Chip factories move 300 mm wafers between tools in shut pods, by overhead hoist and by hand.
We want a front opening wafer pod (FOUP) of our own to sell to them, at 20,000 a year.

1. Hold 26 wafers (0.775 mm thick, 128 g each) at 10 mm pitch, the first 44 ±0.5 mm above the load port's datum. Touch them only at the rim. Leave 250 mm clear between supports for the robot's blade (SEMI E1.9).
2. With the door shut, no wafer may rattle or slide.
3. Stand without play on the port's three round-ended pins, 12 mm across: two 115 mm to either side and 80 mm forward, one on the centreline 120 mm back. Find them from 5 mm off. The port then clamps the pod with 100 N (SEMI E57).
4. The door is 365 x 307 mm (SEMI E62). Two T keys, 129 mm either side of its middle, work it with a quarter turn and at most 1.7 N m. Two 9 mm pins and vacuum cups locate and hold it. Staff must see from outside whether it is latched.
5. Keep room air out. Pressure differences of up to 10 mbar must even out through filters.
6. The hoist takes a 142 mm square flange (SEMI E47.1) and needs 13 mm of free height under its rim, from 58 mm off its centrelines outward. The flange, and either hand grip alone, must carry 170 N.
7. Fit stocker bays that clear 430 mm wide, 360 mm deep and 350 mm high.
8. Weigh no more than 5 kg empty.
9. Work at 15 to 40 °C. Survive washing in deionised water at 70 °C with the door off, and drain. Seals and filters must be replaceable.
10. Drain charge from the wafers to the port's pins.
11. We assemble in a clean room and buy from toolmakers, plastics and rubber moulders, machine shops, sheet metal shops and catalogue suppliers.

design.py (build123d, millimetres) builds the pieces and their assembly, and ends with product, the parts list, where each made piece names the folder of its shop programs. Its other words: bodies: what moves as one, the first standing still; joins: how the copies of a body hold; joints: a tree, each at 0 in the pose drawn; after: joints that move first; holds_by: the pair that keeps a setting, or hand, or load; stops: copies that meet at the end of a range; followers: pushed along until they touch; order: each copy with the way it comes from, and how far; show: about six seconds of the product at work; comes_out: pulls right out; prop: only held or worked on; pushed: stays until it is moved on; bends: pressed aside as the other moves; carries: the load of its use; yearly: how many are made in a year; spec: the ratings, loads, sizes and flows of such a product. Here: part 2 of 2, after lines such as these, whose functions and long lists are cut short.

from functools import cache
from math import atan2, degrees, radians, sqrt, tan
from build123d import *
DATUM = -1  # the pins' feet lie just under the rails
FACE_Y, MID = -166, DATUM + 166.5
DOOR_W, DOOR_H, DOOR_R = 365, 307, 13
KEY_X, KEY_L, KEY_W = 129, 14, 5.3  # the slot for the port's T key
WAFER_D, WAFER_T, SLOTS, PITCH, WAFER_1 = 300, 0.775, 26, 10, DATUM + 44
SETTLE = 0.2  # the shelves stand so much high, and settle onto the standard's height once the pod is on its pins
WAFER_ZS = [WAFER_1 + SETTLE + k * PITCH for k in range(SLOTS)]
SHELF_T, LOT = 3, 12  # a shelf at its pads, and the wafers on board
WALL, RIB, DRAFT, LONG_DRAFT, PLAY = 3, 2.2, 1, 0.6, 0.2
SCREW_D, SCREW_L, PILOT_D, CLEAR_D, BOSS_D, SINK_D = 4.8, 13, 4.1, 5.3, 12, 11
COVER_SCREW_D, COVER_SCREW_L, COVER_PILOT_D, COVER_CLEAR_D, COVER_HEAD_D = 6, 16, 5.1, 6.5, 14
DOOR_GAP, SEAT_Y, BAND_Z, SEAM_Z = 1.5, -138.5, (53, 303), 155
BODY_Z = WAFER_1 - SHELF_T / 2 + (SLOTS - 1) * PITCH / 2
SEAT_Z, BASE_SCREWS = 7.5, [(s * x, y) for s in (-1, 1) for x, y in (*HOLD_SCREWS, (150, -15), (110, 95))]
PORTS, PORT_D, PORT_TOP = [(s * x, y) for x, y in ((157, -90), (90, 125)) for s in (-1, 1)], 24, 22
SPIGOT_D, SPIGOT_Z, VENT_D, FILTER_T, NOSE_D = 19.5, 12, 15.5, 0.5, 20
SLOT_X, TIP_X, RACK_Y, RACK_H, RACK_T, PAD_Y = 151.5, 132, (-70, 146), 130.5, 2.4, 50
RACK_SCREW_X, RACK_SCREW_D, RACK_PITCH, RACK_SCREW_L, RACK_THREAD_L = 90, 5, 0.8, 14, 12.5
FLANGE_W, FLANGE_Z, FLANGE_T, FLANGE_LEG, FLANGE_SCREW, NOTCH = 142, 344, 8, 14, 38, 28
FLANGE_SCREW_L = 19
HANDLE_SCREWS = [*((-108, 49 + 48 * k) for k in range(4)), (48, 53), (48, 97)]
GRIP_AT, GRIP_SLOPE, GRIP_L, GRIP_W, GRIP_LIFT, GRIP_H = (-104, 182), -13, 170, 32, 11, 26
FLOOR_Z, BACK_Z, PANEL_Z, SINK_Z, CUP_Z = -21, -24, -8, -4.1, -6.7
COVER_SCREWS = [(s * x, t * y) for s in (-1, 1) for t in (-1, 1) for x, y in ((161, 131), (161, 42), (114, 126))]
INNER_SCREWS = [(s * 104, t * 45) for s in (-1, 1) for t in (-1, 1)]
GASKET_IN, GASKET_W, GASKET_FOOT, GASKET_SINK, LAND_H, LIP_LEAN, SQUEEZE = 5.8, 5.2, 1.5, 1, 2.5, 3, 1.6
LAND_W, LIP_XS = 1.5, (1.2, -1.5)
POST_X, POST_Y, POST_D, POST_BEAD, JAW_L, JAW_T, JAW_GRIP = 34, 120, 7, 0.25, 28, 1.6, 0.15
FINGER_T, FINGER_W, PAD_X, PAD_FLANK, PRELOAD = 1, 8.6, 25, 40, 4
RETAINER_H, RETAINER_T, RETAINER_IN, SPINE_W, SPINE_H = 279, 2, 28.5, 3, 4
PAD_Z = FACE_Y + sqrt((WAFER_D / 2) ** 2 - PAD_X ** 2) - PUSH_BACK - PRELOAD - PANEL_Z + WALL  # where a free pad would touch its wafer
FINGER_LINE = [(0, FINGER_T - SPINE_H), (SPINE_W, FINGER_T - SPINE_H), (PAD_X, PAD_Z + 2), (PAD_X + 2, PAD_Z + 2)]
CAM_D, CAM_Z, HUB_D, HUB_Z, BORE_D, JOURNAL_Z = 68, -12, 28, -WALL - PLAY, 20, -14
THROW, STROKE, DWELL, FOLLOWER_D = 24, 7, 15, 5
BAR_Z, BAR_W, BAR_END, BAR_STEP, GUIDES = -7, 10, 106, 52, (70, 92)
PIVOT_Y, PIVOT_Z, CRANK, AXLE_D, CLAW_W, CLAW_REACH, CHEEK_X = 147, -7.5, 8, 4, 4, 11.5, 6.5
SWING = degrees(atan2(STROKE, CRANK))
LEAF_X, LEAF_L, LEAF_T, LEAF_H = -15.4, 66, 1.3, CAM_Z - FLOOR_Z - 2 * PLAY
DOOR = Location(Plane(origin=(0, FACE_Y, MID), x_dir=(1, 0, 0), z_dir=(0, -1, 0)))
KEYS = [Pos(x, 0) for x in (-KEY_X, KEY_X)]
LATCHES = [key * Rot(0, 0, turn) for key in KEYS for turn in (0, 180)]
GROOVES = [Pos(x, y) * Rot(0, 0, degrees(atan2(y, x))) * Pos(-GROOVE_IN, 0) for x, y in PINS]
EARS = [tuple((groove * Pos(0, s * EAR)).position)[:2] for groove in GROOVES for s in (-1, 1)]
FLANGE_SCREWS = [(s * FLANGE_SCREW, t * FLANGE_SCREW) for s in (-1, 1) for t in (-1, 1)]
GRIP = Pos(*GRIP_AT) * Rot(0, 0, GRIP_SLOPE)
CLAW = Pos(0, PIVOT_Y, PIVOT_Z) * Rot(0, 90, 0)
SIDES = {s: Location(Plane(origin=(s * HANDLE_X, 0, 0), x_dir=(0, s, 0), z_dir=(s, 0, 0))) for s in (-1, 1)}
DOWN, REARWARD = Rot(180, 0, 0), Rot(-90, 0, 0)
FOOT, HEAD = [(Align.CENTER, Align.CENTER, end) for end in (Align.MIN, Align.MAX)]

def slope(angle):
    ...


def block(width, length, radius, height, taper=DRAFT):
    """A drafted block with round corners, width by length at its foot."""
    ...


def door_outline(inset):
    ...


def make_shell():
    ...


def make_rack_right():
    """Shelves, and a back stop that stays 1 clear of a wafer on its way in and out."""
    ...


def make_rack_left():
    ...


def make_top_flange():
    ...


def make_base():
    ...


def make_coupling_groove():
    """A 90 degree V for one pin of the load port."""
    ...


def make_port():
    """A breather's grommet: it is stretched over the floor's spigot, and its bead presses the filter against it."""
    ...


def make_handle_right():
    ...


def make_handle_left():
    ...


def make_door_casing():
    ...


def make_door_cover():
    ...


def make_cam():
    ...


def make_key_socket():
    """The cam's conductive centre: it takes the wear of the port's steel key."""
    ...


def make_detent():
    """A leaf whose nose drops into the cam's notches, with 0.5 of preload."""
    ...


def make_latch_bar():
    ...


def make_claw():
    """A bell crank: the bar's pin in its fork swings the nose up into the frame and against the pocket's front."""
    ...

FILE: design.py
@cache
def make_retainer():
    """A frame and a spine with one pair of fingers for each wafer. The grooves lie evenly about the door's middle,
    one more than there are slots, so that retainer and door work either way up."""
    half, back = FINGER_W / 2, FINGER_LINE[-1][1] - FINGER_T / 2
    root = PAD_Z + WAFER_T / 2 / slope(PAD_FLANK)
    lip = root - (half - 0.7) / slope(PAD_FLANK)
    with BuildPart() as finger:
        with BuildSketch(Plane.XZ):
            Polygon(*[(x, z - FINGER_T) for x, z in FINGER_LINE], *FINGER_LINE[::-1], align=None)
        extrude(amount=half, both=True)
        add(Pos(PAD_X + 0.8, 0, back) * DOWN * block(1.6, FINGER_W, 0, back - lip))
        with BuildSketch(Plane.YZ.offset(PAD_X - 1)):
            Polygon((0.7 - half, lip), (half - 0.7, lip), (0, root), align=None)
        extrude(amount=3, mode=Mode.SUBTRACT)
    flat = POST_D / 2 - JAW_GRIP
    with BuildSketch() as jaw:  # a slit and a notch free a thin beam that snaps over the post's bead
        Circle(POST_D / 2 + PLAY)
        with Locations((flat, 0)):
            Rectangle(3, JAW_L)
        split(bisect_by=Plane.YZ.offset(flat), keep=Keep.BOTTOM)
        with Locations((flat + JAW_T, 0)):
            Rectangle(POST_D, JAW_L, align=(Align.MIN, Align.CENTER))
    with BuildPart() as retainer:
        with BuildSketch():
            RectangleRounded(2 * POST_X + 14, RETAINER_H, 3)
        extrude(amount=-RETAINER_T)
        add(DOWN * block(2 * RETAINER_IN, SLOTS * PITCH + FINGER_W + 2, 0, RETAINER_T, -3), mode=Mode.SUBTRACT)
        add(Pos(0, 0, FINGER_T / 2 - SPINE_H) * block(SPINE_W, RETAINER_H - 2, 0, SPINE_H - FINGER_T / 2))
        with GridLocations(0, PITCH, 1, SLOTS + 1), Locations(Location(), Rot(0, 0, 180)):
            add(finger.part)
        with BuildSketch(), Locations(*[Rot(0, 0, turn) * Pos(POST_X, y) for turn in (0, 180) for y in (-POST_Y, POST_Y)]):
            add(jaw.sketch)
        extrude(amount=-3, mode=Mode.SUBTRACT)
    return retainer.part


@cache
def make_gasket():
    """Two thin lips that lean outward and bend on the frame's seat, the double barrier."""
    half, top = GASKET_W / 2 + PLAY, SEAT_Y - FACE_Y + BACK_Z + SQUEEZE
    lips = [point for x in LIP_XS for point in ((x, GASKET_FOOT), (x + LIP_LEAN, top), (x + LIP_LEAN - 0.6, top), (x - 1.1, GASKET_FOOT))]
    flank = [(half - 0.6, -GASKET_SINK), (half + 0.15, 0), (half - 0.15, 0.15), (half + 0.15, 1), (half - 0.1, 1.15), (half - 0.1, GASKET_FOOT)]  # two ribs bite in the groove
    with BuildSketch() as ring:
        RectangleRounded(*door_outline(GASKET_IN))
    with BuildPart() as gasket:
        with BuildSketch(Plane.XZ), Locations((DOOR_W / 2 - GASKET_IN, 0)):
            Polygon(*flank, *lips, *[(-x, z) for x, z in flank[::-1]], align=None)
        sweep(path=ring.wire())
    return gasket.part


@cache
def make_screw(d, length, point, head_d, head_h, crown):
    with BuildPart() as screw:
        with BuildSketch(Plane.XZ) as side:
            Polygon((0, -length), ((d - point) / 2, -length), (d / 2, point - length), (d / 2, 0), (head_d / 2, 0), (head_d / 2, head_h), (0, head_h), align=None)
            fillet(side.vertices().group_by(Axis.Y)[-1].sort_by(Axis.X)[-1], crown)
        revolve()
        with BuildSketch(Plane.XY.offset(head_h)):
            Rectangle(d, 1.2)
            Rectangle(1.2, d)
        extrude(amount=-2.2, mode=Mode.SUBTRACT)
    return screw.part


@cache
def make_disc(d, thick):
    with BuildPart() as disc:
        Cylinder(d / 2, thick, align=FOOT)
    return disc.part


if __name__ == "__main__":
    screw = make_screw(SCREW_D, SCREW_L, 3.8, 9.1, 4, 2)
    flange_screw = make_screw(SCREW_D, FLANGE_SCREW_L, 3.8, 9.1, 4, 2)
    cover_screw = make_screw(COVER_SCREW_D, COVER_SCREW_L, 3.6, COVER_HEAD_D, 3.7, 2.8)
    rack_screw = make_screw(RACK_SCREW_D, RACK_SCREW_L, 0.8, 9.5, 3.7, 2)
    assembly = Compound(children=[
        Location() * make_shell(),  # Shell-1
        Pos(0, 0, BODY_Z) * make_rack_left(),  # Rack left-1
        Pos(0, 0, BODY_Z) * make_rack_right(),  # Rack right-1
        *[Pos(s * RACK_SCREW_X, RACK_Y[1] - WALL, BODY_Z) * Rot(90, 0, 0) * rack_screw for s in (-1, 1)],  # Rack screw
        Pos(0, 0, FLANGE_Z) * make_top_flange(),  # Top flange-1
        *[Pos(x, y, FLANGE_Z - FLANGE_LEG + WALL) * flange_screw for x, y in FLANGE_SCREWS],  # Flange screw
        *[at * make_coupling_groove() for at in GROOVES],  # Coupling groove
        *[Pos(x, y, SEAT_Z - WALL) * DOWN * screw for x, y in EARS],  # Groove screw
        *[Pos(x, y, SPIGOT_Z - FILTER_T) * make_disc(SPIGOT_D - 1, FILTER_T) for x, y in PORTS],  # Filter
        *[Pos(x, y) * make_port() for x, y in PORTS],  # Port
        Location() * make_base(),  # Base-1
        *[Pos(x, y, SEAT_Z - WALL) * DOWN * screw for x, y in BASE_SCREWS],  # Base screw
        SIDES[-1] * make_handle_left(),  # Handle left-1
        SIDES[1] * make_handle_right(),  # Handle right-1
        *[SIDES[s] * Pos(s * y, z, WALL) * screw for s in SIDES for y, z in HANDLE_SCREWS],  # Handle screw
        *[Pos(0, 0, z) * make_disc(WAFER_D, WAFER_T) for z in WAFER_ZS[-LOT:]],  # Wafer
        DOOR * make_door_casing(),  # Door casing-1
        *[DOOR * key * Pos(LEAF_X, 0, FLOOR_Z) * make_detent() for key in KEYS],  # Detent
        *[DOOR * key * Pos(0, 0, JOURNAL_Z + PLAY / 2) * make_key_socket() for key in KEYS],  # Key socket
        *[DOOR * key * make_cam() for key in KEYS],  # Cam
        *[DOOR * at * make_latch_bar() for at in LATCHES],  # Latch bar
        *[DOOR * at * CLAW * make_claw() for at in LATCHES],  # Claw
        DOOR * make_door_cover(),  # Door cover-1
        *[DOOR * Pos(x, y, SINK_Z) * cover_screw for x, y in COVER_SCREWS],  # Cover screw
        *[DOOR * Pos(x, y, SINK_Z) * screw for x, y in INNER_SCREWS],  # Inner screw
        DOOR * Pos(0, 0, PANEL_Z - WALL) * make_retainer(),  # Retainer-1
        DOOR * Pos(0, 0, BACK_Z) * DOWN * make_gasket(),  # Gasket-1
    ])


def copies(name, count):
    return [f"{name}-{k + 1}" for k in range(count)]


def moulded(name, material, finish, **words):
    return {name: {"folder": name.lower().replace(" ", "_"), "material": material, "finish": finish, **words}}


BLACK, TAN = "#1d1d1f plastic", "#c2ad80 plastic"
TAPPING = {"bought": f"TAPPING {SCREW_D}x{SCREW_L}", "material": "stainless steel 304", "finish": "stainless steel"}
UP, OUT, BELOW = [0, 0, 1], [0, -1, 0], [0, 0, -1]
UNLATCHED = {"left key": 90, "right key": 90}
RACKS = ["Rack left-1", "Rack right-1"]
ARMS = [(k + 1, side, x, up) for k, (side, x, up) in enumerate((side, x, up) for side, x in (("left", -KEY_X), ("right", KEY_X)) for up in (1, -1))]

product = {
    "name": "300 mm FOUP wafer carrier",
    "yearly": 20000,
    "pieces": {
        **moulded("Shell", "PC ESD", BLACK), **moulded("Top flange", "PC ESD", BLACK),
        **moulded("Rack left", "PC ESD", BLACK), **moulded("Rack right", "PC ESD", BLACK),
        **moulded("Coupling groove", "PEEK ESD", BLACK), **moulded("Port", "rubber FKM", "#cfc6ae plastic"),
        **moulded("Base", "PC", "clear"), **moulded("Handle left", "PC", "clear"), **moulded("Handle right", "PC", "clear"),
        **moulded("Door casing", "PC ESD", BLACK), **moulded("Door cover", "PC", "clear"),
        **moulded("Cam", "PEEK", TAN), **moulded("Latch bar", "PEEK", TAN), **moulded("Key socket", "PEEK ESD", BLACK),
        **moulded("Claw", "PEEK ESD", BLACK), **moulded("Detent", "PEEK", TAN, flexible=True),
        **moulded("Retainer", "PEEK", TAN, flexible=True), **moulded("Gasket", "rubber FKM", "black rubber"),
        **{f"{place} screw": TAPPING for place in ("Groove", "Base", "Handle", "Inner")},
        "Flange screw": {**TAPPING, "bought": f"TAPPING {SCREW_D}x{FLANGE_SCREW_L}"},
        "Cover screw": {"bought": "truss head tapping screw 6 x 16, JIS B 1122, stainless A2", "material": "stainless steel 304", "finish": "stainless steel", "grams": 6,
                        "threads": [{"male": True, "d": COVER_SCREW_D, "pitch": -1.8, "from": [0, 0, 0], "to": [0, 0, -COVER_SCREW_L]}]},
        "Rack screw": {"bought": f"ISO7045 M{RACK_SCREW_D}x{RACK_SCREW_L}", "material": "PEEK", "finish": TAN},
        "Filter": {"bought": f"backed ePTFE ULPA air filter disc {SPIGOT_D - 1} mm", "material": "PTFE", "finish": "white plastic", "grams": 0.2},  # porous
        "Wafer": {"bought": "silicon wafer 300 mm", "material": "silicon", "finish": "chrome", "grams": 128, "prop": True},
    },
    "bodies": {
        "pod": ["Shell-1"],
        "door": ["Door casing-1", "Door cover-1", "Retainer-1", "Gasket-1", *copies("Detent", 2), *copies("Cover screw", 12), *copies("Inner screw", 4)],
        "left cam": ["Cam-1", "Key socket-1"], "right cam": ["Cam-2", "Key socket-2"],
        **{f"bar {n}": [f"Latch bar-{n}"] for n, *_ in ARMS}, **{f"claw {n}": [f"Claw-{n}"] for n, *_ in ARMS},
    },
    "joins": [*[[port, "Shell-1", "press"] for port in copies("Port", 4)], ["Retainer-1", "Door casing-1", "snap"], ["Gasket-1", "Door casing-1", "press"],
              *[[wafer, rack, "rests"] for wafer in copies("Wafer", LOT) for rack in RACKS]],
    "joints": [
        # the frame guides the door only as deep as its recess; beyond that the load port carries it on its keys
        {"name": "door", "type": "slide", "on": "pod", "moves": "door", "at": [0, FACE_Y, MID], "axis": OUT, "range": [0, 200], "comes_out": True, "after": UNLATCHED},
        *[{"name": f"{side} key", "type": "hinge", "on": "door", "moves": f"{side} cam", "at": [x, FACE_Y - CAM_Z, MID], "axis": [0, 1, 0], "range": [0, 90],
           "holds_by": [f"Detent-{n}", f"Cam-{n}"]} for n, side, x in ((1, "left", -KEY_X), (2, "right", KEY_X))],
        *[{"name": f"bar {n}", "type": "slide", "on": "door", "moves": f"bar {n}", "at": [x, FACE_Y - BAR_Z, MID + up * GUIDES[0]], "axis": [0, 0, -up], "range": [0, STROKE]}
          for n, _, x, up in ARMS],
        *[{"name": f"claw {n}", "type": "hinge", "on": "door", "moves": f"claw {n}", "at": [x, FACE_Y - PIVOT_Z, MID + up * PIVOT_Y], "axis": [-up, 0, 0], "range": [0, SWING]}
          for n, _, x, up in ARMS],
    ],
    "followers": [*[{"joint": f"bar {n}", "between": [f"Latch bar-{n}", f"Cam-{(n + 1) // 2}"], "pushed": True} for n, *_ in ARMS],
                  *[{"joint": f"claw {n}", "between": [f"Claw-{n}", f"Latch bar-{n}"], "pushed": True} for n, *_ in ARMS]],
    "stops": [{"joint": f"{side} key", "at": at, "between": [f"Cam-{n}", "Door casing-1"]} for n, side in ((1, "left"), (2, "right")) for at in (0, 90)],
    "bends": [*[[f"Detent-{n}", f"Cam-{n}"] for n in (1, 2)], ["Gasket-1", "Shell-1"]],
    "order": [
        {"put": ["Shell-1"]},
        *[{"put": put, "from": OUT, "travel": 330} for put in (RACKS, copies("Rack screw", 2))],
        *[{"put": put, "from": BELOW, "travel": 40} for put in (copies("Coupling groove", 3), copies("Groove screw", 6), copies("Filter", 4),
                                                               copies("Port", 4), ["Base-1"], copies("Base screw", 8))],
        *[{"put": put, "from": [s, 0, 0], "travel": 40} for s, handle, screws in ((-1, "Handle left-1", copies("Handle screw", 12)[:6]), (1, "Handle right-1", copies("Handle screw", 12)[6:]))
          for put in ([handle], screws)],
        *[{"put": put, "from": UP, "travel": 40} for put in (["Top flange-1"], copies("Flange screw", 4))],
        {"put": copies("Wafer", LOT), "path": [[0, 0, 2], [0, -330, 0]]},
        {"group": "door", "steps": [
            {"put": ["Door casing-1"]},
            *[{"group": f"cam {n}", "steps": [{"put": [f"Cam-{n}"]}, {"put": [f"Key socket-{n}"], "from": [0, 1, 0], "travel": 20}]} for n in (1, 2)],
            *[{"put": put, "from": OUT, "travel": 40} for put in (copies("Detent", 2), ["@cam 1"], ["@cam 2"], copies("Latch bar", 4), copies("Claw", 4),
                                                                 ["Door cover-1"], copies("Cover screw", 12) + copies("Inner screw", 4))],
            {"put": ["Retainer-1", "Gasket-1"], "from": [0, 1, 0], "travel": 30}]},
        {"put": ["@door"], "from": OUT, "travel": 50},  # it goes in with both keys at 90 and is then latched
    ],
    "show": [{"move": UNLATCHED, "seconds": 1.5}, {"move": {"door": 200}, "seconds": 1.5}, {"move": {"door": 0}, "seconds": 1.5},
             {"move": {"left key": 0, "right key": 0}, "seconds": 1.5}],
    "carries": [{"on": RACKS, "newtons": 33}],
    "spec": {"size": [424, 333, 344], "grams": 5400, "wafer": 300, "range_c": [15, 70], "watts": 0,
             "mates": [["Base-1", "FOUP base", [0, 0, DATUM], [0, 0, -1]], ["Door cover-1", "FOUP door", [0, FACE_Y, MID], OUT], ["Rack left-1", "wafer slots 300", [0, 0, BODY_Z + SETTLE], UP]],
             "wetted": ["Shell-1", "Door casing-1", "Retainer-1", "Gasket-1", *RACKS, *copies("Rack screw", 2), *copies("Port", 4), *copies("Filter", 4)], "meets": ["N2"],
             "work": [{"drive": "left key", "by": "motor", "out": "bar 1", "travel": STROKE - PLAY, "newtons": 60, "rated": 1700}],
             "loads": [{"on": "Top flange-1", "newtons": 170, "way": UP}, {"joint": "left key", "newton_metres": 1.7},
                       {"on": "Handle right-1", "newtons": 170, "way": UP, "at": list((SIDES[1] * GRIP * Pos(GRIP_L / 2, 0, GRIP_LIFT + WALL)).position)}]},
}
